**Kick-off: pluggable 10 Gb/s fibre transceiver**

Data-centre operators need a 10GBASE-SR SFP+ transceiver: a module that plugs into a switch and links it to up to 300 m of multimode fibre at 850 nm. Racks are dense, and modules are swapped with the switch running. We plan 500,000 a year. This is a commodity, so cost matters a great deal.

**What it must fit (mm)**
- Host cage, SFF-8432: shell 13.55 x 8.55 in an opening of 14 x 8.95, and 47.5 from stop to rear. The last 10.4 is open underneath, 11.9 wide, for the host connector.
- Cage tongue: catches a post 2.5 behind the stop, within 2.65 x 2.6 and 0.40 to 0.75 high.
- Host connector: card edge 9.2 x 1.0, its underside 2.25 above the shell's underside, ending 3.2 inside the rear.
- Duplex LC plug, IEC 61754-20, at 6.25 pitch.
- Neighbouring modules at 14.25 pitch.

**Targets**
- Latched, it holds against a 90 N pull.
- One finger releases it, without a tool. It then comes out with at most 12.5 N on its own handle.
- It cannot be released while the fibre is plugged in.
- With the handle closed, it stands at most 10 mm out of the cage and is at most 14 mm high overall.
- Mass under 25 g.
- Under 1 W at 3.3 V, at 0 to 70 °C case temperature. It has no airflow of its own.
- Laser class 1. The cage mouth must be closed against radio leakage.

**How we work**
We make optical modules: we align the optics, assemble by hand and test. One set of tools per piece has to carry the yearly volume. Our moulder cannot fill plastic walls under 1.0 mm.

**Design reasoning**

I measure y rearward from the front of the nose, z up from its underside and x from the middle, all in millimetres. The cage's stop is at y = 9.0 and the rear at 56.5.

**Three millimetres under the ports**

The standards fix most of the outside. What is left to me is how the latch, the handle and the optics share the front 20 mm. An LC plug needs 9.9 from its catch to the ferrule's stop. With the catch at y = 2.8, the ferrule stops at 12.7, already inside the cage. The post for the cage's tongue belongs at y = 11.5, directly under the ports' back wall. With the optical axes at z = 5.4 the ports' floor is at about 3.0, so the whole release mechanism has to live in the 3 mm below it.

The usual thought is a rocker that carries the post and lifts it out of the tongue. It would have to rise 0.65. Made as thick as the shell's floor, 0.8, its top would reach z = 3.05, and the ports' floor at that end is at 3.07. No metal would be left between them, and the rocker's pivot would carry the full 90 N. I fix the post to the shell instead and push the cage's tongue down off it with a two-pronged slider. The slider then carries only spring forces.

The post is 2.0 wide at its square front, 1.2 at the rear, 2.2 long and 0.65 high. Its front 0.7 stands free in the slider's channel, so about 2.2 mm² joins the floor, and 90 N gives 41 MPa in shear. A ramp at the rear bends the tongue down on the way in.

**Handle and slider**

The handle is a bail of 0.8 stainless spring steel wire, its legs in recesses beside the ports. I prefer it to a cast lever because it has to give: the sleeve on its grip clicks over a small bump on the nose, and sleeve and wire yield 0.35 there. That click keeps the bail shut. A fitted LC plug stands in the grip's path, which is meant to make the fibre come out first.

The bail's lower run turns in a groove at y = 1.1, z = 1.6. A crank in the middle of the run, 1.4 deep, pushes the slider rearward. A throw of 1.4 is not enough: the prongs end at y = 9.8 and would stop 0.3 short of the post, and the flat of their underside 1.45 short. So the slider has a beak 0.8 long that reaches through the crank. The crank pushes the head first, then climbs the beak, and the throw becomes 2.2. The prongs' tips then stand on both sides of the post, and the flat of their underside, just in front of it, holds the tongue 0.25 past the post's tip, after the slider has risen by its play of 0.05. At 92° the crank meets the channel's roof and the bail is a handle.

The return spring has 10 active coils of 0.24 wire, 1.6 outside. Its rate is about 1.15 N/mm. Compressed 0.5 at rest and 2.7 at full throw, it gives 0.6 and 3.1 N.

For the pull of 12.5 N, each half of the grip is a cantilever, since the wire's ends meet under the sleeve. 6.25 N at 4.5 from the leg is 28 N·mm. The grip's offset from the pivot adds about 13 N·mm at right angles. Together that is 31 N·mm on a section modulus of 0.050 mm³, about 610 MPa, or 850 if the finger pulls at the very middle; hard spring wire yields at about 1,400.

People will also lean on the open bail. 10 N pressed down on the sleeve, 9.8 ahead of the pivot, needs 70 N at the crank, so the lower run presses on the cover with 80 N. For that reason the cover is 1.0 thick round its screws, against 0.6 under the slider.

**Two castings**

A folded sheet cover would be cheaper than a cast one, but this cover has to be post, stop step, board ledges, barrel saddles and slider channel at once. In sheet these become extra pieces. I make body and cover as zinc die castings, nickel-plated. Aluminium would save mass, but its dies wear out far sooner, and one set has to last. Zinc also fills the 0.7 side walls, and 25 g leaves room for it.

One slide draws the ports forward, with 0.25° of draft, which takes them from 4.75 square at the mouth to 4.65 at the back. Two side slides form the hook notches. The cover needs only two die halves. It hooks over toes of the body at the rear and takes two M1.4 x 2.3 countersunk screws at the nose, which form their own threads in cored holes.

The slider is cast in zinc too. The bail is wire-formed, and its sleeve is cut from TPU tube.

**Optics that take the plug's push**

Each fibre has a moulded barrel, clear at 850 nm, with ferrule bore, stop, lens and can socket on one axis. Ground pins from both ends size them in one shot. The snout must be 2.9 across a 1.255 bore, a wall of 0.82, which our moulder cannot fill. It is moulded thicker, and only its outside is turned down.

The laser and detector are bought TO-41 cans. Their caps have 0.15 of room all round in the sockets, for live alignment before gluing. Bought flex tails lead to the board and keep the plug's push off it.

That push, about 5 N a plug, goes from the barrel's flange into a blanked 304 stainless comb 0.8 thick, and from there into saddles of body and cover. The comb also keys the barrels against turning.

**Board, heat and leakage**

The board is FR4, 1.0 thick, located by two tapered pegs in edge notches and clamped between the body's ribs and the cover's ledges. The transceiver chip is bought and gives off 0.65 W. A filled silicone pad, 1.5 thick and squeezed to 1.15, carries that to the roof. At 3 W/mK over 25 mm² it is 15 K/W, so about 10 K.

A collar of 0.1 stainless spring strip closes the cage's mouth with twelve fingers, about 14.5 x 9.5 when free. Underneath it is open for 6.6, round the post. Four tabs snap into pockets of the shell. The strip is stamped in a progressive die and wrapped. I estimate about 2 N on each wall of a nominal cage, still to be tested. Strip of 0.15 would press 3.4 times as hard. In the tightest cage that would be about 40 N in all, which at a friction of 0.3 would drag with about 12 N and leave the host connector less than 1 N of the 12.5 N allowed for withdrawal. The tips land in a shallow groove, which limits their bending. Lips on the cover lap the seam.

**Order of assembly**

Glue the cans into their barrels while lit, and solder the tails to the board. Lay the body on its back. Put in the pad, then the board with its optics, tilted 3° so that the snouts enter the ports. Add the comb, the bail with its sleeve, the slider and the spring. Hook the empty cover in, swing it shut and drive two screws. Slide the collar on from the rear, held open by a spreader. Test and program, then stick the label into its recess.

**Check against the brief**

- Cage, post and card edge: met. Shell 13.55 x 8.55, 47.5 to the rear; post 0.65 high at 2.5 behind the stop; card 9.2 x 1.0, at 2.25 and 3.2; the last 10.4 open underneath, 11.9 wide.
- LC ports at 6.25 pitch: met. Plug latching is to be tested.
- Pitch 14.25: met with the modules centred. The bail is 13.8 wide, which leaves 0.45 between neighbours, or 0.25 after both bails' sideways play of 0.1 when closed; the crank's flanks centre it when open. Each module can also shift 0.22 in its cage; how far the collar prevents that has to be worked out.
- 90 N: not fully shown. The post sees 41 MPa in shear and about 120 in bending with the tongue at its tip; the screws see about 54 MPa on their cores (45 N on 0.83 mm²) even if the hooks carry nothing. The bending of the 0.8 floor behind the post, and zinc's strength at 70 °C, are still to be worked out. A pull test follows.
- One-finger release: to be tested; I estimate under 10 N.
- Withdrawal within 12.5 N: to be tested, in the tightest cage too, since it depends on the friction of the collar and the host connector. There about 4 N each on roof and floor and at least 2 N on each side make 12 N, which at a friction of 0.3 drags with about 3.6 N and leaves 8.9 N for the host connector. Fingers this soft may cost some of the closure against radio leakage. The handle bears a pull of 12.5 N.
- No release with the fibre in: the plug stops the grip well before 92°; that the tongue stays latched up to there is to be tested.
- Out of the cage: met, 9.0 of 10. Height: met, 12.3 of 14, from crank to sleeve.
- Mass: met, 20 g of 25.
- Power: met, 0.78 W of 1 (chip 0.65, detector 0.1, laser 0.026 at 8 mA from 3.3 V). Operation at 70 °C is to be tested.
- 300 m reach, laser class 1 and radio leakage: to be tested.
- Swapping with the switch running: not shown; the card's contacts, which must mate ground first, aren't in the model yet.
- Cost: not costed. Yearly volume from one set of tools: open until cavities and die life are worked out.

Some weak spots stay open. The prongs hold the tongue only 0.25 past the post's tip, and 0.65 ahead of the post, so less is left at the post itself. Plating, casting tolerances and the tongue's slope must be added up before release. Under 10 N pressed on the open bail, the crank spans 4.6 between its supports: 35 N x 2.3 is 80 N·mm, or 1,600 MPa, and the wire may stay bent. The open bail needs a second stop, at its legs, which isn't drawn yet. Turning the snouts adds an operation to a million barrels a year.

design.py (build123d, millimetres) builds the pieces and their assembly, and ends with product, the parts list, where each made piece names the folder of its shop programs. Its other words: bodies: what moves as one, the first standing still; joins: how the copies of a body hold; joints: a tree, each at 0 in the pose drawn; holds_by: the pair that keeps a setting, or hand, or load; flexible: thin and springy; stops: copies that meet at the end of a range; followers: pushed along until they touch; springs: their two ends; order: each copy with the way it comes from, and how far; show: about six seconds of the product at work; stands: false if it is held, hung or bolted down; mounted: what a wall, door or bench holds; part_of: the larger machine; in_place: wound, tied or threaded where it sits; yearly: how many are made in a year; spec: the ratings, loads, sizes and flows of such a product; turn: leaves its place by turning; tools: tool points with their payload.

FILE: design.py
"""10GBASE-SR SFP+ fibre transceiver. y runs from the nose to the card edge; z = 0 is the underside of the nose."""
from math import atan2, cos, degrees, radians, sin, sqrt, tan

from build123d import *


PLAY, FIT, ROOM = 0.05, 0.1, 0.25  # a side: glued or soldered, guided, and merely passing
DRAFT, BOSS_DRAFT = 0.5, 5

# Shell, to SFF-8432
SHELL_W, SHELL_H, SHELL_R = 13.55, 8.55, 0.4
STOP = 9.0  # the step that meets the cage's mouth
REAR, OPENING = STOP + 47.5, STOP + 37.1
BOTTOM = 1.6
MIDDLE, TOP = BOTTOM + SHELL_H / 2, BOTTOM + SHELL_H
POST_Y, POST_W, POST_TIP_W, POST_L, POST_H, POST_FLAT = STOP + 2.5, 2.0, 1.2, 2.2, 0.65, 0.9  # within the envelope of 2.65 x 2.6
BAY_W, REAR_CHAMFER = 12.1, 0.6
RIM_Z, RIM_POCKET_W, RIM_WALL, RIM_R = BOTTOM + 5.7, 10.4, 1.2, 0.8  # the host's connector passes under this rim
CHEEK_X, CHEEK_L = 11.9 / 2, 3.0  # ribs on both sides of the card; the host's connector passes between them
ROOF, OPTICS_ROOF, FLOOR, INNER_R = TOP - 0.8, 8.4, BOTTOM + 0.8, 0.35

# Card edge, to SFF-8431
CARD_W, BOARD_T, CARD_Z, CARD_EDGE, CARD_BEVEL = 9.2, 1.0, BOTTOM + 2.25, REAR - 3.2, 0.3
BOARD_TOP = CARD_Z + BOARD_T
BOARD_Y, BOARD_W, BOARD_WIDE_L, BOARD_R = 21.8, 10.4, 19.2, 0.5
BOARD_L = CARD_EDGE - BOARD_Y
LEDGE_X, RIB_YS, RIB_L = 4.8, (26.0, 39.5), 1.6  # the board is clamped between the body's ribs and the cover's ledges
LIP_X, LIP_W, LIP_H = 5.65, 0.65, 0.85  # the cover's lips lap the seam
CHIP_Y, CHIP_W, CHIP_H = 31.5, 5.0, 0.9
PEG_X, PEG_Y, PEG_D, PEG_L, PEG_TAPER = 5.25, CHIP_Y, 1.3, 2.1, 5  # the body's pegs in the board's edge notches
PAD_W, PAD_T, PAD_SQUEEZE, PAD_R, PAD_RIM, PAD_SINK = 5.0, 1.5, 0.35, 0.5, 1.1, 0.6

# Nose
NOSE_W, NOSE_TOP, NOSE_R = 13.7, 10.5, 0.5
FACE, BROW_Y, BROW_Z = 0.3, 1.5, 9.5  # the port walls' face slopes back to the brow
CHIN_CHAMFER, CHIN_R = 0.2, 0.3
FRONT_W, CHIN_W, CHIN_Z = 12.0, 10.8, 2.15  # between the bail's legs, and between its corners
PLATE_T, DECK_T, RISER_T = 0.6, 1.0, 1.2  # the cover under the chin and the slider, round the screws, and at the step
FOOT_H, FOOT_Y, FOOT_RIB, FOOT_RIB_ROOT = 1.1, 2.6, 0.3, 1.2  # notches at the foot of the port walls leave a wedge in the middle
BUMP_Y, BUMP_R, BUMP_W = 2.1, 0.5, 1.0  # sleeve and wire give 0.35 to click over it

# Duplex LC receptacle, to IEC 61754-20: 4.75 square at the mouth, 4.65 at the back
PORT_X, AXIS_Z, MOUTH, PORT_R, PORT_DRAFT = 6.25 / 2, 5.4, 4.75, 0.25, 0.25
PORT_FLOOR = AXIS_Z - MOUTH / 2
CATCH = 2.8
PORT_BACK, FERRULE_STOP = CATCH + 8.7, CATCH + 9.9
LEVER_W, LEVER_TOP_W, LEVER_Z, LEVER_BACK_Z = 3.5, 2.7, 9.95, 8.85
RAIL_Z = 8.3  # flat rails leave the plug's ears 1.4 under the catches
BROW_LIP_Z, CATCH_Z = 10.1, 9.7  # the lips cam the ears down, and are thick enough to fill
EAR_W, EAR_BACK = 4.7, CATCH + 1.7  # the levers' slots run on to the back of the ears' windows
WALL_BACK = PORT_BACK + 0.8

# Barrels and cans
SNOUT_D, BORE_D, BORE_L, LEAD_IN = 2.9, 1.255, 4.05, 0.25  # for the LC ferrule of 1.249
SPIGOT_D, SPIGOT_HOLE = 4.4, 4.55
RELIEF_D, RELIEF_L = 0.3, 0.15  # the ferrule's face bears round it, and the fibre touches nothing
FLANGE_D, FLANGE_L, NECK_D, KEY_H = 5.7, 1.0, 3.3, 1.8  # the neck's flats key it in the retainer
LENS_Y, LENS_D, LENS_R, LENS_CONIC = 16.0, 1.0, 0.53, -1.35  # images the die, 0.9 inside the can, on the fibre at index 1.64
HEADER_Y, HEADER_D, HEADER_T, CAP_D, CAP_L, GLASS_D = 19.0, 4.1, 0.3, 3.3, 2.2, 1.4  # TO-41
WELL_D, SOCKET_D, SOCKET_FLOOR, SOCKET_END = 2.4, 3.6, 16.3, 18.45  # the can is aligned by 0.15 across and 0.2 along, then glued
PIN_D, PIN_L, PIN_CIRCLE, PINS = 0.3, 0.8, 2.0, 5
FLEX_W, FLEX_T, FLEX_R, FLEX_LOOP, FLEX_LAP = 3.6, 0.1, 1.05, 3.0, 2.5
RETAINER_W, RETAINER_T, RETAINER_TOP, RETAINER_R = 11.7, 0.8, OPTICS_ROOF - FIT, 0.4
FLANGE_PLAY = 0.15  # at the foot of the ports' back wall, whose draft takes up a part of it
NECK_Y, NECK_L = WALL_BACK + FLANGE_PLAY + FLANGE_L, RETAINER_T + FIT
SADDLE_Y, SADDLE_L, SADDLE_GAP = NECK_Y + RETAINER_T, 2.0, 3.2  # body and cover clamp the barrels, and back the retainer

# Bail
WIRE_D, WIRE_R, LEG_X = 0.8, 0.8, 6.5
BUTT_GAP = 0.4  # the ends of the wire meet inside the sleeve
PIVOT_Y, PIVOT_Z, KINK_Z, LEAN = 1.1, 1.6, 7.8, 30
SLEEVE_D, SLEEVE_L, SLEEVE_BORE = 1.6, 8.0, WIRE_D - 0.1
GRIP_Z = NOSE_TOP + SLEEVE_D / 2
GRIP_Y = PIVOT_Y + (GRIP_Z - KINK_Z) * tan(radians(LEAN))
CRANK, CRANK_R, CRANK_ANGLE = 1.4, 1.2, 45  # its flanks fill the slider's channel, and keep the open bail in the middle
SWING, GROOVE_W, BEARER_W = 92, WIRE_D + 2 * PLAY, 2.8
SHOULDER, GROOVE_TOP = PIVOT_Y + GROOVE_W / 2, PIVOT_Z + GROOVE_W / 2

# Slider and its spring
SLIDER_Y, SLIDER_Z = PIVOT_Y + WIRE_D / 2, PLATE_T + PLAY
SLIDER_W, SLIDER_T, SLIDER_L, PRONG_W = 4.3, 1.25, 8.3, 1.0
RAMP_L, PRONG_TIP = 1.15, 0.3  # at rest the ramps lie within the flare of the cage's tongue; pushed out, they hold it 0.25 past the post
HEAD_W, HEAD_L, HEAD_H = 3.5, 0.9, 0.55
BEAK_W, BEAK_L, BEAK_TIP, BEAK_FOOT = 1.0, WIRE_D, 0.35, 0.15  # it reaches through the crank, which climbs it
THROW = CRANK + BEAK_L
BAR_L, BAR_R, NIB_W, NIB_L, NIB_H = 1.3, 0.3, 0.6, 0.6, 0.8  # the nib stands in the spring
CHANNEL_W, CHANNEL_END = SLIDER_W + 2 * FIT, SLIDER_Y + SLIDER_L + THROW + 2 * FIT
WINDOW_W, WINDOW_END, RECESS_DEPTH = 3.9, SLIDER_Y + HEAD_L + THROW + FIT, 0.2
SPRING_D, SPRING_WIRE, SPRING_FREE, SPRING_COILS = 1.6, 0.24, 6.1, 10  # 0.6 N at rest, 3.1 N at full throw
SPRING_Y, SPRING_Z = SLIDER_Y + BAR_L, SLIDER_Z + SPRING_D / 2
SEAT_Y, SEAT_W = STOP - 0.6, 2.0
SPRING_L = SEAT_Y - SPRING_Y

# Screws and rear hooks
SCREW_X, SCREW_Y, SCREW_HEAD, SCREW_RIM, SINK_D = 5.25, 3.3, 2.0, 0.18, 2.4
SCREW_Z = (SINK_D - SCREW_HEAD) / 2 - SCREW_RIM
SCREW_D, SCREW_PITCH, SCREW_L = 1.4, 0.3, 2.3
CROSS_L, CROSS_W, CROSS_DEPTH, CROSS_ANGLE = 1.4, 0.35, 0.65, 52
PILOT_D, PILOT_END, PILOT_TIP, CLEAR_D = 1.25, 2.65, 0.2, 1.6
SKIRT_Y, END_WALL_T, END_NOTCH_Z = 45.0, 0.9, BOTTOM + 1.3
HOOK_Z, HOOK_PLAY, HOOK_LEAD = BOTTOM + 1.2, 0.15, 5.0  # the body's edge rises ahead of the toe and lets the hook in

# EMI collar and label
COLLAR_T, COLLAR_R, FINGER_R, BAND_Y, BAND_END = 0.1, 0.6, 1.0, 13.1, 17.7
WAIST_W, WAIST_H = SHELL_W - 2 * PLAY, SHELL_H - 2 * PLAY  # the band lies half sunk
ROOT_Y, CREST_Y, TIP_Y, FINGER_RISE, TIP_RISE = 12.6, 9.75, 9.2, 0.45, 0.4  # about 2 N on each wall of the cage
TIP_GROOVE = 0.1  # the tips turn down behind the step, and land in this groove before the fingers can take a set
COLLAR_GAP = 6.6  # it is open underneath, round the post
TOP_FINGERS = (4, 2.4, 3.0)  # number, width, pitch
SIDE_FINGERS = (3, 2.1, 2.5)
UNDER_FINGERS = (2, 2.7, COLLAR_GAP + 2.7)
TAB_X, TAB_Y, TAB_W, TAB_FLAT, TAB_LEG, TAB_ANGLE = 4.6, 15.2, 0.9, 0.45, 0.7, 50
TAB_WINDOW, TAB_WRAP, POCKET_W, POCKET_L, POCKET_DEPTH = 1.5, 0.8, 1.1, 1.3, 0.7
LABEL_W, LABEL_Y, LABEL_L, LABEL_T, LABEL_R = 10.9, 18.9, 36.9, 0.1, 0.8

CUT = Mode.SUBTRACT


def pair(x):
    return (-x, x)


def about(middle, length):
    return (middle - length / 2, middle + length / 2)


def rectangles(plane, width, span, xs, r=0):
    """A sketch of like rectangles, one about each of xs."""
    with BuildSketch(plane) as sketch:
        with Locations([(x, sum(span) / 2) for x in xs]):
            RectangleRounded(width, span[1] - span[0], r) if r else Rectangle(width, span[1] - span[0])
    return sketch.sketch


def plan(width, ys, zs, xs=(0,), r=0, draft=0, mode=Mode.ADD):
    """Rectangles seen from above, extruded from the first height to the second."""
    extrude(rectangles(Plane.XY.offset(zs[0]), width, ys, xs, r), zs[1] - zs[0], taper=draft, mode=mode)


def section(width, zs, ys, xs=(0,), r=0, draft=0, mode=Mode.ADD):
    """Rectangles seen from the front, extruded rearward."""
    extrude(rectangles(Plane.XZ.offset(-ys[0]), width, zs, xs, r), ys[0] - ys[1], taper=draft, mode=mode)


def profile(points, width, xs=(0,), mode=Mode.ADD):
    """An outline of (y, z) seen from the side, extruded to a width."""
    with BuildSketch(*[Plane.YZ.offset(x) for x in xs]) as sketch:
        Polygon(*points, align=None)
    extrude(sketch.sketch, width / 2, both=True, mode=mode)


def bores(diameter, ys, mode=Mode.ADD):
    """Cylinders on both optical axes."""
    with BuildSketch(Plane.XZ.offset(-ys[0])) as sketch:
        with Locations([(x, AXIS_Z) for x in pair(PORT_X)]):
            Circle(diameter / 2)
    extrude(sketch.sketch, ys[0] - ys[1], mode=mode)


def strip(points, radius, thickness, width):
    """A bent strip whose middle runs through points of (y, z)."""
    with BuildPart() as part:
        with BuildLine(Plane.YZ) as line:
            FilletPolyline(*points, radius=radius)
        with BuildSketch(Plane(line.wire() @ 0, x_dir=(1, 0, 0), z_dir=line.wire() % 0)):
            Rectangle(width, thickness)
        sweep(path=line.wire())
    return part.part


def outside():
    """The form that body and cover share: nose, the collar's waist and the shell, with pockets for the collar's tabs."""
    with BuildPart() as part:
        section(NOSE_W, (0, NOSE_TOP), (0, STOP), r=NOSE_R)
        section(WAIST_W - 2 * TIP_GROOVE, about(MIDDLE, WAIST_H - 2 * TIP_GROOVE), (STOP, CREST_Y + ROOM), r=COLLAR_R)
        section(WAIST_W, about(MIDDLE, WAIST_H), (CREST_Y + ROOM, BAND_END + ROOM), r=COLLAR_R)
        section(COLLAR_GAP - 2 * ROOM, (BOTTOM, FLOOR), (STOP, BAND_END + ROOM))
        section(SHELL_W, (BOTTOM, TOP), (BAND_END + ROOM, REAR), r=SHELL_R)
        for zs in ((TOP, TOP - POCKET_DEPTH), (BOTTOM, BOTTOM + POCKET_DEPTH)):
            plan(POCKET_L, about(TAB_Y, POCKET_W), zs, pair(TAB_X + POCKET_L / 2), mode=CUT)
        section(NOSE_W - CHIN_W, (0, CHIN_Z), (0, SHOULDER), pair(NOSE_W / 2), mode=CUT)
        fillet([e for e in part.edges().filter_by(Axis.Y).group_by(Axis.Z)[0] if e.center().Y < SHOULDER], CHIN_R)
    return part.part


def seam(gap, hook_gap):
    """Side outline of what belongs to the cover; its rear end hooks over a toe of the body's skirt."""
    # the seam's run along the sides
    chin, riser, wall = PIVOT_Y - GROOVE_W / 2 + FIT - gap, STOP - RISER_T - gap, WALL_BACK + FIT - gap
    return [(0, 0), (0, PLATE_T), (chin, PLATE_T), (chin, DECK_T), (riser, DECK_T), (riser, FLOOR), (wall, FLOOR), (wall, CARD_Z),
            (SKIRT_Y - HOOK_LEAD, CARD_Z), (SKIRT_Y, CARD_Z + hook_gap), (OPENING + hook_gap, CARD_Z + hook_gap), (OPENING + hook_gap, HOOK_Z),
            (SKIRT_Y - HOOK_PLAY + hook_gap, HOOK_Z), (SKIRT_Y - HOOK_PLAY + hook_gap, 0)]


def port_cores():
    """The room of both LC plugs and their levers, all of it open to the front."""
    with BuildPart() as part:
        xs = pair(PORT_X)
        section(MOUTH, about(AXIS_Z, MOUTH), (FACE, PORT_BACK), xs, r=PORT_R, draft=PORT_DRAFT)
        section(FRONT_W + 4 * PLAY, (PORT_FLOOR, PORT_FLOOR + FOOT_H), (FACE, FOOT_Y), draft=DRAFT)
        with BuildSketch(Plane.XY.offset(PORT_FLOOR)):
            Polygon((-FOOT_RIB / 2, FACE), (FOOT_RIB / 2, FACE), (FOOT_RIB_ROOT / 2, FOOT_Y), (-FOOT_RIB_ROOT / 2, FOOT_Y), align=None)
        extrude(amount=FOOT_H, mode=CUT)
        profile([(FACE, RAIL_Z), (EAR_BACK, RAIL_Z), (EAR_BACK, CATCH_Z), (CATCH, CATCH_Z), (BROW_Y, BROW_LIP_Z), (FACE, BROW_LIP_Z)], EAR_W, xs)
        for width, roof in ((LEVER_W, CATCH_Z), (LEVER_TOP_W, LEVER_Z)):
            section(width, (AXIS_Z, roof), (FACE, EAR_BACK), xs)
            for x in xs:
                loft([rectangles(Plane.XZ.offset(-EAR_BACK), width, (AXIS_Z, roof), [x]).face(),
                      rectangles(Plane.XZ.offset(-PORT_BACK), width - 2 * FIT, (AXIS_Z, LEVER_BACK_Z), [x]).face()])
        bores(SPIGOT_HOLE, (PORT_BACK, NECK_Y))
    return part.part


def make_body():
    with BuildPart() as part:
        add(outside())
        profile(seam(FIT, HOOK_PLAY), NOSE_W, mode=CUT)
        # bays for the optics, the board and the host's connector, with a baffle between the last two
        baffle = OPENING - END_WALL_T
        for ys, roof in (((WALL_BACK, BOARD_Y), OPTICS_ROOF), ((HEADER_Y, baffle), ROOF), ((BOARD_Y, REAR), CARD_Z + HOOK_PLAY), ((OPENING, REAR + 1), RIM_Z)):
            plan(BAY_W, ys, (BOTTOM, roof), draft=DRAFT, mode=CUT)
        plan(CARD_W + 2 * FIT, (baffle - 1, OPENING + 1), (CARD_Z, BOARD_TOP + ROOM), draft=4 * DRAFT, mode=CUT)
        plan(RIM_POCKET_W, (OPENING + FIT, REAR - RIM_WALL), (RIM_Z, ROOF), r=RIM_R, draft=2 * DRAFT, mode=CUT)
        rib_x = BAY_W / 2 + FIT
        plan(rib_x - CHEEK_X, (OPENING - END_WALL_T / 2, OPENING + CHEEK_L), (RIM_Z, CARD_Z + HOOK_PLAY), pair((rib_x + CHEEK_X) / 2), draft=DRAFT)
        # the thermal pad's pedestal, the board's ribs and tapered pegs, and the barrels' saddle
        pad_top, pedestal, nest = BOARD_TOP + CHIP_H + PAD_T - PAD_SQUEEZE, PAD_W + 2 * PAD_RIM, PAD_W + 2 * ROOM
        plan(pedestal, about(CHIP_Y, pedestal), (ROOF, pad_top - PAD_SINK), r=PAD_RIM, draft=BOSS_DRAFT)
        plan(nest, about(CHIP_Y, nest), (pad_top, BOARD_TOP), r=PAD_R, mode=CUT)
        fillet([e for e in part.edges() if all(abs(v.Z - ROOF) < 0.01 and v.Y > BAND_END for v in e.vertices())], INNER_R)
        peg_x = PEG_X - PEG_D / 2
        for y, x in [(y, LEDGE_X) for y in RIB_YS] + [(PEG_Y, peg_x - FIT)]:
            plan(rib_x - x, about(y, RIB_L), (ROOF, BOARD_TOP), pair((rib_x + x) / 2), draft=DRAFT)
        plan(PEG_L, about(PEG_Y, PEG_D), (BOARD_TOP, CARD_Z + FIT), pair(peg_x + PEG_L / 2), r=PEG_D / 2 - PLAY, draft=PEG_TAPER)
        plan(2 * rib_x, (SADDLE_Y, SADDLE_Y + SADDLE_L), (OPTICS_ROOF, AXIS_Z + SADDLE_GAP / 2), draft=2 * DRAFT)
        bores(FLANGE_D, (SADDLE_Y, SADDLE_Y + SADDLE_L), mode=CUT)
        # rear end and label recess
        profile([(REAR - REAR_CHAMFER, BOTTOM), (REAR, BOTTOM), (REAR, BOTTOM + REAR_CHAMFER)], SHELL_W, mode=CUT)
        profile([(REAR, RIM_Z), (REAR, TOP), (REAR - (TOP - RIM_Z) * tan(radians(2 * DRAFT)), TOP)], SHELL_W, mode=CUT)
        plan(LABEL_W + 2 * ROOM, (LABEL_Y - ROOM, LABEL_Y + LABEL_L + ROOM), (TOP, TOP - LABEL_T), r=LABEL_R, mode=CUT)
        # stepped front, and the recesses for the bail's legs
        profile([(0, PORT_FLOOR - CHIN_CHAMFER), (FACE, PORT_FLOOR), (FACE, RAIL_Z), (BROW_Y, BROW_Z), (BROW_Y, NOSE_TOP), (0, NOSE_TOP)], NOSE_W, mode=CUT)
        knee = KINK_Z - (SHOULDER - PIVOT_Y) * tan(radians(LEAN / 2))
        profile([(0, 0), (SHOULDER, 0), (SHOULDER, knee), (SHOULDER + (NOSE_TOP - knee) * tan(radians(LEAN)), NOSE_TOP), (0, NOSE_TOP)],
                NOSE_W - FRONT_W, pair(NOSE_W / 2), mode=CUT)
        chamfer([e for e in part.edges().filter_by(Axis.Y) if abs(abs(e.center().X) - FRONT_W / 2) + abs(e.center().Z - CHIN_Z) < PLAY], CHIN_CHAMFER)
        # ports; the plugs' ears rise into windows behind the catches
        add(port_cores(), mode=CUT)
        for width, front in ((LEVER_TOP_W, 0), (EAR_W, CATCH)):
            plan(width, (front, EAR_BACK), (CATCH_Z, NOSE_TOP), pair(PORT_X), mode=CUT)
        with Locations((0, BUMP_Y, NOSE_TOP)):
            Cylinder(BUMP_R, BUMP_W, rotation=(0, 90, 0))
        # underside: the bail's groove, the slider's channel (its roof stops the crank), the prongs' backing, the spring's pocket and seat, pilot holes
        with BuildSketch(Plane.YZ):
            with Locations((PIVOT_Y, 0)):
                SlotCenterToCenter(2 * PIVOT_Z, GROOVE_W, rotation=90)
        extrude(amount=CHIN_W / 2, both=True, mode=CUT)
        plan(CHANNEL_W, (PIVOT_Y - GROOVE_W / 2, STOP), (0, GROOVE_TOP), mode=CUT)
        plan(SLIDER_W, (STOP, POST_Y - ROOM), (FLOOR, SLIDER_Z + SLIDER_T + PLAY), draft=BOSS_DRAFT)
        plan(SPRING_D + 2 * FIT, (SPRING_Y - PLAY, SEAT_Y), (0, FLOOR), mode=CUT)
        plan(SEAT_W, (SEAT_Y, STOP + PLAY), (FLOOR, SLIDER_Z + PLAY), draft=DRAFT)
        with Locations([(x, SCREW_Y, PILOT_END - PILOT_TIP) for x in pair(SCREW_X)]):
            Cylinder(PILOT_D / 2, PILOT_END, align=(Align.CENTER, Align.CENTER, Align.MAX), mode=CUT)
            Cone(PILOT_D / 2, PILOT_TIP / 2, PILOT_TIP, align=(Align.CENTER, Align.CENTER, Align.MIN), mode=CUT)
    return part.part

def make_cover():
    with BuildPart() as part:
        add(outside())
        profile(seam(0, 0), NOSE_W, mode=Mode.INTERSECT)
        # end wall between the body's skirts, notched for the card
        profile([(SKIRT_Y - 1, BOTTOM), (OPENING - REAR_CHAMFER, BOTTOM), (OPENING, BOTTOM + REAR_CHAMFER), (OPENING, HOOK_Z), (SKIRT_Y - 1, HOOK_Z)], BAY_W - 2 * FIT)
        plan(CARD_W + 2 * ROOM, (SKIRT_Y - 1, OPENING), (END_NOTCH_Z, CARD_Z), mode=CUT)
        # tray, with ledges for the board, lips on both sides of the body's pegs, and the barrels' saddle
        plan(BAY_W, (WALL_BACK, BOARD_Y), (CARD_Z, FLOOR), draft=2 * DRAFT, mode=CUT)
        plan(2 * LEDGE_X, (HEADER_Y, OPENING - END_WALL_T), (CARD_Z, FLOOR), draft=2 * DRAFT, mode=CUT)
        for ys in ((BOARD_Y + ROOM, PEG_Y - PEG_D), (PEG_Y + PEG_D, SKIRT_Y - ROOM)):
            plan(LIP_W, ys, (CARD_Z, CARD_Z + LIP_H), pair(LIP_X), draft=2 * DRAFT)
        plan(BAY_W + 2 * FIT, (SADDLE_Y + PLAY, SADDLE_Y + SADDLE_L), (FLOOR, AXIS_Z - SADDLE_GAP / 2), draft=2 * DRAFT)
        bores(FLANGE_D, (SADDLE_Y, SADDLE_Y + SADDLE_L), mode=CUT)
        # the slider's channel, its way through the step, the ramped recess round the post and the crank's window
        recess_end = POST_Y + POST_L
        plan(CHANNEL_W + 2 * PLAY, (0, CHANNEL_END), (FLOOR, PLATE_T), draft=2 * DRAFT, mode=CUT)
        profile([(CHANNEL_END - FIT, BOTTOM), (recess_end, BOTTOM), (CHANNEL_END - FIT, BOTTOM + RECESS_DEPTH)], CHANNEL_W, mode=CUT)
        plan(WINDOW_W, (PIVOT_Y - GROOVE_W / 2, WINDOW_END), (PLATE_T, 0), draft=2 * DRAFT, mode=CUT)
        # latch post: square to the front, a ramp to the rear
        with BuildSketch(Plane.XY.offset(FLOOR)):
            with Locations((0, POST_Y + POST_L / 2)):
                Trapezoid(POST_W, POST_L, degrees(atan2(2 * POST_L, POST_W - POST_TIP_W)))
        extrude(amount=BOTTOM - POST_H - FLOOR, taper=DRAFT)
        profile([(POST_Y + POST_FLAT, BOTTOM - POST_H), (recess_end, BOTTOM - POST_H), (recess_end, BOTTOM)], POST_W, mode=CUT)
        # ribs that keep the bail up in its groove
        plan(BEARER_W, about(PIVOT_Y, WIRE_D - 2 * PLAY), (DECK_T, PIVOT_Z - GROOVE_W / 2), pair((CHANNEL_W + BEARER_W) / 2 + PLAY))
        with Locations(Plane(origin=(0, SCREW_Y, 0), x_dir=(1, 0, 0), z_dir=(0, 0, -1))):
            with Locations([(x, 0) for x in pair(SCREW_X)]):
                CounterSinkHole(CLEAR_D / 2, SINK_D / 2, DECK_T, counter_sink_angle=90)
    return part.part


def make_slider():
    """The crank pushes its head, then its beak; its prongs wedge the cage's tongue off the post."""
    with BuildPart() as part:
        plan(SLIDER_W, (0, SLIDER_L), (SLIDER_T, 0), draft=2 * DRAFT)
        plan(SLIDER_W - 2 * PRONG_W, (BAR_L, SLIDER_L + 1), (SLIDER_T, 0), r=BAR_R, draft=-2 * DRAFT, mode=CUT)
        profile([(SLIDER_L - RAMP_L, 0), (SLIDER_L, 0), (SLIDER_L, SLIDER_T - PRONG_TIP)], SLIDER_W, mode=CUT)
        plan(HEAD_W, (0, HEAD_L), (SLIDER_T, -HEAD_H), draft=2 * DRAFT)
        plan(NIB_W, about(BAR_L, 2 * NIB_L), (SLIDER_T, SLIDER_T - NIB_H), draft=2 * DRAFT)
        profile([(PLAY, -BEAK_FOOT), (PLAY, SLIDER_T), (-BEAK_L, SLIDER_T), (-BEAK_L, SLIDER_T - BEAK_TIP)], BEAK_W)
    return part.part


def bail_points():
    """Corners of the wire's middle line about the pivot, from one end under the sleeve to the other, and the radii of its bends."""
    apex = CRANK + CRANK_R / cos(radians(CRANK_ANGLE)) - CRANK_R
    grip = (GRIP_Y - PIVOT_Y, GRIP_Z - PIVOT_Z)
    half = [(BUTT_GAP / 2, *grip), (LEG_X, *grip), (LEG_X, 0, KINK_Z - PIVOT_Z), (LEG_X, 0, 0), (apex / tan(radians(CRANK_ANGLE)), 0, 0)]
    return half + [(0, 0, -apex)] + [(-x, y, z) for x, y, z in reversed(half)], [WIRE_R] * 3 + [CRANK_R] * 3 + [WIRE_R] * 3


def make_bail():
    points, radii = bail_points()
    with BuildPart() as part:
        with BuildLine() as line:
            FilletPolyline(*points, radius=radii)
        with BuildSketch(Plane(line.wire() @ 0, z_dir=line.wire() % 0)):
            Circle(WIRE_D / 2)
        sweep(path=line.wire())
    return part.part


def make_sleeve():
    with BuildPart() as part:
        with BuildSketch(Plane.YZ):
            Circle(SLEEVE_D / 2)
            Circle(SLEEVE_BORE / 2, mode=CUT)
        extrude(amount=SLEEVE_L / 2, both=True)
    return part.part


def make_spring():
    with BuildPart() as part:
        with BuildSketch():
            Circle(SPRING_D / 2)
            Circle(SPRING_D / 2 - SPRING_WIRE, mode=CUT)
        extrude(amount=SPRING_L)
    return part.part


def finger_points():
    """(y, height over the band) of a finger's middle line."""
    return [(BAND_Y, 0), (ROOT_Y, 0), (CREST_Y, FINGER_RISE), (TIP_Y, TIP_RISE)]


def tab_points():
    """(way outward, height over the band) of a tab's middle line."""
    return [(0, 0), (TAB_FLAT, 0), (TAB_FLAT + TAB_LEG * cos(radians(TAB_ANGLE)), -TAB_LEG * sin(radians(TAB_ANGLE)))]


def make_collar():
    """A band round the shell's middle line, with spring fingers toward the nose and four tabs that snap into pockets."""
    tab = strip(tab_points(), COLLAR_R + COLLAR_T / 2, COLLAR_T, TAB_W)
    high, wide = (WAIST_H + COLLAR_T) / 2, (WAIST_W + COLLAR_T) / 2
    faces = [(0, high, TOP_FINGERS), (90, wide, SIDE_FINGERS), (-90, wide, SIDE_FINGERS), (180, high, UNDER_FINGERS)]
    with BuildPart() as part:
        section(WAIST_W + 2 * COLLAR_T, pair(WAIST_H / 2 + COLLAR_T), (BAND_Y, BAND_END), r=COLLAR_R + COLLAR_T)
        section(WAIST_W, pair(WAIST_H / 2), (BAND_Y, BAND_END), r=COLLAR_R, mode=CUT)
        section(COLLAR_GAP, (-WAIST_H, 0), (BAND_Y, BAND_END), mode=CUT)
        for z in pair(WAIST_H / 2):
            section(WAIST_W - 2 * TAB_X, about(z, 2 * TAB_WRAP), about(TAB_Y, TAB_WINDOW), pair(WAIST_W / 2), mode=CUT)
        for turn, out, (number, width, pitch) in faces:
            finger = strip(finger_points(), FINGER_R + COLLAR_T / 2, COLLAR_T, width)
            with Locations(Rot(0, turn, 0) * Pos(0, BAND_Y, out)):
                with GridLocations(pitch, 0, number, 1):
                    add(Pos(0, -BAND_Y) * finger)
                if pitch < 2 * width:
                    with GridLocations(pitch, 0, number - 1, 1):
                        Cylinder((pitch - width) / 2, 2 * COLLAR_T, mode=CUT)
        with Locations([Rot(0, turn, 0) * Pos(side * TAB_X, TAB_Y, high) * Rot(0, 0, -90 * side) for turn in (0, 180) for side in pair(1)]):
            add(tab)
    return part.part


def lens_points():
    """(radius, y) along the conic lens, from its rim to its top."""
    radii = [LENS_D / 2 * k / 5 for k in range(5, -1, -1)]
    return [(r, LENS_Y - r**2 / (LENS_R + sqrt(LENS_R**2 - (1 + LENS_CONIC) * r**2))) for r in radii]


def make_barrel(snout_d=SNOUT_D):
    """Ferrule bore, lens and can socket on one axis; y as in the module."""
    tip, flange, socket, lens = FERRULE_STOP - BORE_L, NECK_Y - FLANGE_L, SOCKET_D / 2, lens_points()
    with BuildPart() as part:
        with BuildSketch():
            with BuildLine():
                Polyline((0, tip + LEAD_IN + BORE_D / 2), (BORE_D / 2 + LEAD_IN, tip),
                         (snout_d / 2 - LEAD_IN, tip), (snout_d / 2, tip + LEAD_IN), (snout_d / 2, PORT_BACK),
                         (SPIGOT_D / 2 - LEAD_IN, PORT_BACK), (SPIGOT_D / 2, PORT_BACK + LEAD_IN), (SPIGOT_D / 2, flange),
                         (FLANGE_D / 2, flange), (FLANGE_D / 2, NECK_Y), (NECK_D / 2, NECK_Y), (NECK_D / 2, NECK_Y + NECK_L),
                         (FLANGE_D / 2, NECK_Y + NECK_L), (FLANGE_D / 2, SOCKET_END), (socket, SOCKET_END), (socket, SOCKET_FLOOR),
                         (WELL_D / 2, SOCKET_FLOOR), (WELL_D / 2, lens[0][1]), lens[0])
                Spline(*lens)
                Line(lens[-1], (0, tip + LEAD_IN + BORE_D / 2))
            make_face()
        revolve(axis=Axis.Y)
        section(NECK_D, (0, KEY_H), (NECK_Y, NECK_Y + NECK_L))
        with Locations(Plane.XZ.offset(-tip)):
            CounterBoreHole(RELIEF_D / 2, BORE_D / 2, BORE_L, BORE_L + RELIEF_L)
    return part.part


def make_can():
    """TO-41 header with a window cap, about the header's back face."""
    with BuildPart() as part:
        for diameter, length in ((HEADER_D, HEADER_T), (CAP_D, HEADER_T + CAP_L)):
            with BuildSketch(Plane.XZ):
                Circle(diameter / 2)
            extrude(amount=length)
        with Locations(Plane.XZ.offset(HEADER_T + CAP_L)):
            Hole(GLASS_D / 2, FIT)
        with BuildSketch(Plane.XZ):
            with PolarLocations(PIN_CIRCLE / 2, PINS, 90):
                Circle(PIN_D / 2)
        extrude(amount=-PIN_L)
    return part.part


def make_flex():
    """A land on the can's pins, a slack loop, and a tail that lies on the board."""
    lie, back, end = BOARD_TOP + FLEX_T / 2 - AXIS_Z, 2 * FLEX_R + FLEX_T, BOARD_Y - HEADER_Y + FLEX_LAP
    with BuildPart() as part:
        add(strip([(FLEX_T / 2, 0), (FLEX_T / 2, FLEX_LOOP), (back, FLEX_LOOP), (back, lie), (end, lie)], FLEX_R, FLEX_T, FLEX_W))
        with BuildSketch(Plane.XZ):
            Circle(FLEX_W / 2 - PLAY)
        extrude(amount=-FLEX_T)
        with BuildSketch(Plane.XZ):
            with PolarLocations(PIN_CIRCLE / 2, PINS, 90):
                Circle((PIN_D + PLAY) / 2)
        extrude(amount=-FLEX_T, mode=CUT)
    return part.part


def retainer_outline():
    """A comb that keys both barrels' necks, keeps their flanges at the ports' back wall and takes the plugs' push."""
    with BuildSketch() as sketch:
        add(rectangles(Plane.XY, RETAINER_W, (FLOOR - AXIS_Z, RETAINER_TOP - AXIS_Z), [0]))
        with Locations([(x, AXIS_Z) for x in pair(PORT_X)]):
            SlotCenterToCenter(2 * AXIS_Z, NECK_D + 2 * PLAY, rotation=90, mode=CUT)
        fillet([v for v in sketch.vertices() if abs(v.Y) > NECK_D / 2 + ROOM], RETAINER_R)
    return sketch.sketch


def make_retainer():
    with BuildPart() as part:
        extrude(retainer_outline(), RETAINER_T)
    return part.part


def board_outline():
    with BuildSketch() as sketch:
        add(rectangles(Plane.XY, BOARD_W, (0, BOARD_WIDE_L), [0]))
        add(rectangles(Plane.XY, CARD_W, (0, BOARD_L), [0]))
        fillet([v for v in sketch.vertices() if abs(v.Y - BOARD_WIDE_L) < PLAY and abs(v.X) < CARD_W / 2 + PLAY], BOARD_R)
        with Locations([(x, PEG_Y - BOARD_Y) for x in pair(PEG_X)]):
            Circle(PEG_D / 2 + PLAY, mode=CUT)
    return sketch.sketch


def make_board():
    with BuildPart() as part:
        extrude(board_outline(), BOARD_T)
        chamfer(part.edges().filter_by(Axis.X).group_by(Axis.Y)[-1], CARD_BEVEL)
    return part.part


def make_chip():
    with BuildPart() as part:
        plan(CHIP_W, pair(CHIP_W / 2), (0, CHIP_H))
    return part.part


def make_pad():
    with BuildPart() as part:
        plan(PAD_W, pair(PAD_W / 2), (0, PAD_T), r=PAD_R)
    return part.part


def make_label():
    with BuildPart() as part:
        plan(LABEL_W, pair(LABEL_L / 2), (0, LABEL_T), r=LABEL_R)
    return part.part


def make_screw():
    """Countersunk precision screw with a cross recess, about the top of its head."""
    with BuildPart() as part:
        with BuildSketch(Plane.XZ):
            Polygon((0, 0), (SCREW_HEAD / 2, 0), (SCREW_HEAD / 2, -SCREW_RIM), (SCREW_D / 2, (SCREW_D - SCREW_HEAD) / 2 - SCREW_RIM),
                    (SCREW_D / 2, -SCREW_L), (0, -SCREW_L), align=None)
        revolve(axis=Axis.Z)
        for plane in (Plane.XZ, Plane.YZ):
            with BuildSketch(plane):
                Trapezoid(CROSS_L, CROSS_DEPTH, CROSS_ANGLE, rotation=180, align=(Align.CENTER, Align.MIN))
            extrude(amount=CROSS_W / 2, both=True, mode=CUT)
    return part.part


if __name__ == "__main__":
    barrel, can, flex, screw = make_barrel(), make_can(), make_flex(), make_screw()
    assembly = Compound(children=[
        Location() * make_body(),  # Body-1
        Location() * make_cover(),  # Cover-1
        *[Location((x, SCREW_Y, SCREW_Z), (180, 0, 0)) * screw for x in pair(SCREW_X)],  # Screw
        Location((0, PIVOT_Y, PIVOT_Z)) * make_bail(),  # Bail-1
        Location((0, GRIP_Y, GRIP_Z)) * make_sleeve(),  # Sleeve-1
        Location((0, SLIDER_Y, SLIDER_Z)) * make_slider(),  # Latch slider-1
        Location((0, SPRING_Y, SPRING_Z), (-90, 0, 0)) * make_spring(),  # Return spring-1
        Location((0, 0, MIDDLE)) * make_collar(),  # EMI spring collar-1
        Location((-PORT_X, 0, AXIS_Z)) * barrel,  # Transmit barrel-1
        Location((PORT_X, 0, AXIS_Z)) * barrel,  # Receive barrel-1
        Location((-PORT_X, HEADER_Y, AXIS_Z)) * can,  # Laser can-1
        Location((PORT_X, HEADER_Y, AXIS_Z)) * can,  # Detector can-1
        *[Location((x, HEADER_Y, AXIS_Z)) * flex for x in pair(PORT_X)],  # Flex tail
        Location((0, SADDLE_Y, AXIS_Z), (90, 0, 0)) * make_retainer(),  # Optics retainer-1
        Location((0, BOARD_Y, CARD_Z)) * make_board(),  # Board-1
        Location((0, CHIP_Y, BOARD_TOP)) * make_chip(),  # Transceiver chip-1
        Location((0, CHIP_Y, BOARD_TOP + CHIP_H)) * make_pad(),  # Thermal pad-1
        Location((0, LABEL_Y + LABEL_L / 2, TOP - LABEL_T)) * make_label(),  # Label-1
    ])

OPTICS_WAY = WALL_BACK - FERRULE_STOP + BORE_L + ROOM  # the barrels' snouts pass the ports' back wall
COVER_TILT, ENGINE_TILT = 5, 3

product = {
    "name": "10GBASE-SR SFP+ fibre transceiver",
    "yearly": 500000,
    "pieces": {
        "Body": {"folder": "body", "material": "zinc", "finish": "nickel"},
        "Cover": {"folder": "cover", "material": "zinc", "finish": "nickel"},
        "Screw": {"bought": "JCIS 10-70 type 1 countersunk precision screw M1.4 x 2.3, head 2.0 x 0.48, thread-forming, cross recess 00", "material": "steel", "finish": "nickel",
                  "threads": [{"male": True, "d": SCREW_D, "pitch": -SCREW_PITCH, "from": [0, 0, -PLATE_T], "to": [0, 0, -SCREW_L]}]},
        "Bail": {"folder": "bail", "material": "stainless spring steel 301", "finish": "stainless steel"},
        "Sleeve": {"folder": "sleeve", "material": "TPU", "finish": "#c6d2ac plastic"},
        "Latch slider": {"folder": "slider", "material": "zinc", "finish": "nickel"},
        "Return spring": {"folder": "spring", "material": "stainless spring steel 301", "finish": "stainless steel"},
        "EMI spring collar": {"folder": "collar", "material": "stainless spring steel 301", "finish": "stainless steel", "flexible": True},
        "Transmit barrel": {"folder": "barrel", "material": "PPSU", "finish": "black plastic"},
        "Receive barrel": {"folder": "barrel", "material": "PPSU", "finish": "#6b5530 plastic"},
        "Laser can": {"bought": "850 nm 10 Gb/s VCSEL laser diode with monitor diode, TO-41, 2 V 8 mA", "material": "steel", "finish": "gold", "grams": 0.25},
        "Detector can": {"bought": "850 nm 10 Gb/s PIN photodiode with amplifier, TO-41, 3.3 V 0.1 W", "material": "steel", "finish": "gold", "grams": 0.25},
        # the flex tails come from the maker of the cans, already soldered to them
        "Flex tail": {"bought": "polyimide flex cable for TO-41, 5 ways", "finish": "#b8741a plastic", "flexible": True, "grams": 0.02},
        "Optics retainer": {"folder": "retainer", "material": "stainless steel 304", "finish": "stainless steel"},
        "Board": {"folder": "board", "material": "FR4", "finish": "green"},
        "Transceiver chip": {"bought": "SFP+ transceiver chip with diagnostics, QFN-32, 3.3 V 0.65 W", "finish": "black plastic", "grams": 0.07},
        "Thermal pad": {"folder": "pad", "material": "silicone", "finish": "grey rubber"},
        "Label": {"folder": "label", "material": "PET", "finish": "#dcdde8 plastic"},
    },
    "bodies": {"frame": ["Body-1"], "bail": ["Bail-1", "Sleeve-1"], "slider": ["Latch slider-1"]},
    "joins": [
        ["Sleeve-1", "Bail-1", "press"], ["EMI spring collar-1", "Body-1", "snap"], ["EMI spring collar-1", "Cover-1", "snap"],
        ["Label-1", "Body-1", "glue"], ["Laser can-1", "Transmit barrel-1", "glue"], ["Detector can-1", "Receive barrel-1", "glue"],
        ["Flex tail-1", "Laser can-1", "solder"], ["Flex tail-2", "Detector can-1", "solder"],
        ["Flex tail-1", "Board-1", "solder"], ["Flex tail-2", "Board-1", "solder"], ["Transceiver chip-1", "Board-1", "solder"],
    ],
    "joints": [
        {"name": "bail", "type": "hinge", "on": "frame", "moves": "bail", "at": [0, PIVOT_Y, PIVOT_Z], "axis": [1, 0, 0], "range": [0, SWING],
         "holds_by": ["Sleeve-1", "Body-1"]},
        {"name": "slider", "type": "slide", "on": "frame", "moves": "slider", "at": [0, SLIDER_Y, SLIDER_Z], "axis": [0, 1, 0], "range": [0, THROW]},
    ],
    "stops": [{"joint": "bail", "at": 0, "between": ["Sleeve-1", "Body-1"]}, {"joint": "bail", "at": SWING, "between": ["Bail-1", "Body-1"]}],
    "followers": [{"joint": "slider", "between": ["Latch slider-1", "Bail-1"], "toward": -1}],
    "springs": [{"copy": "Return spring-1", "from": ["slider", [0, SPRING_Y, SPRING_Z]], "to": ["frame", [0, SEAT_Y, SPRING_Z]]}],

    "order": [
        {"group": "transmitter", "steps": [{"put": ["Transmit barrel-1"]}, {"put": ["Laser can-1"], "from": [0, 1, 0], "travel": 5},
                                           {"put": ["Flex tail-1"], "from": [0, 1, 0], "travel": 5}]},
        {"group": "receiver", "steps": [{"put": ["Receive barrel-1"]}, {"put": ["Detector can-1"], "from": [0, 1, 0], "travel": 5},
                                        {"put": ["Flex tail-2"], "from": [0, 1, 0], "travel": 5}]},
        {"group": "engine", "steps": [{"put": ["Board-1"]}, {"put": ["Transceiver chip-1"], "from": [0, 0, 1], "travel": 5},
                                      {"put": ["@transmitter"], "from": [0, 0, 1], "travel": 10}, {"put": ["@receiver"], "from": [0, 0, 1], "travel": 10}]},
        # the sleeve is pushed onto one wire end, which is sprung aside, and slid back over both
        {"group": "handle", "steps": [{"put": ["Bail-1"]}, {"put": ["Sleeve-1"], "in_place": "threaded"}]},
        # the body lies on its back and takes every piece; the cover comes last, and empty
        {"put": ["Body-1"]},
        {"put": ["Thermal pad-1"], "from": [0, 0, -1], "travel": 10},
        {"put": ["@engine"], "turn": {"at": [0, WALL_BACK, AXIS_Z - FLANGE_D / 2], "axis": [1, 0, 0], "angle": -ENGINE_TILT},
         "path": [[0, OPTICS_WAY, -OPTICS_WAY * tan(radians(ENGINE_TILT))], [0, 0, -12]]},
        {"put": ["Optics retainer-1"], "from": [0, 0, -1], "travel": 12},
        {"put": ["@handle"], "turn": {"at": [0, PIVOT_Y, PIVOT_Z], "axis": [1, 0, 0], "angle": 60}, "from": [0, 0, -1], "travel": 12},
        {"put": ["Latch slider-1"], "path": [[0, BEAK_L + ROOM, 0], [0, 0, -6]]},
        {"put": ["Return spring-1"], "from": [0, 0, -1], "travel": 6},
        {"put": ["Cover-1"], "turn": {"at": [0, SKIRT_Y, HOOK_Z], "axis": [1, 0, 0], "angle": COVER_TILT},
         "path": [[0, -1.4, -1.4 * tan(radians(COVER_TILT))], [0, 0, -12]]},
        {"put": ["Screw-1", "Screw-2"], "from": [0, 0, -1], "travel": 5},
        # a spreader holds the collar open on its way
        {"put": ["EMI spring collar-1"], "from": [0, 1, 0], "travel": REAR - STOP},
        {"put": ["Label-1"], "from": [0, 0, 1], "travel": 5},
    ],
    "show": [{"move": {"bail": 10}, "seconds": 1}, {"move": {"bail": 90}, "seconds": 2}, {"move": {"bail": 10}, "seconds": 2}, {"move": {"bail": 0}, "seconds": 1}],
    "stands": False, "mounted": ["Body-1"], "part_of": "network switch",
    "spec": {
        "size": [57, 13.55, None], "grams": 20, "volts": 3.3, "watts": 0.8,
        "mates": [["Body-1", "SFP module"], ["Body-1", "LC adapter"]],
        "swap": {"pull": [0, -1, 0], "grip": "Sleeve-1", "release": "bail", "tools": False},
        # the slider works against the tongue of the host's cage, which is no piece of the module
        "work": [{"drive": "bail", "by": "finger", "out": "slider", "travel": THROW, "newtons": 8}],
        "loads": [{"on": "Cover-1", "newtons": 90, "way": [0, 1, 0], "at": [0, POST_Y, BOTTOM - POST_H / 2]},
                  {"on": "Sleeve-1", "newtons": 12.5, "way": [0, 0, 1], "at": [0, GRIP_Y, GRIP_Z]}],
    },
}
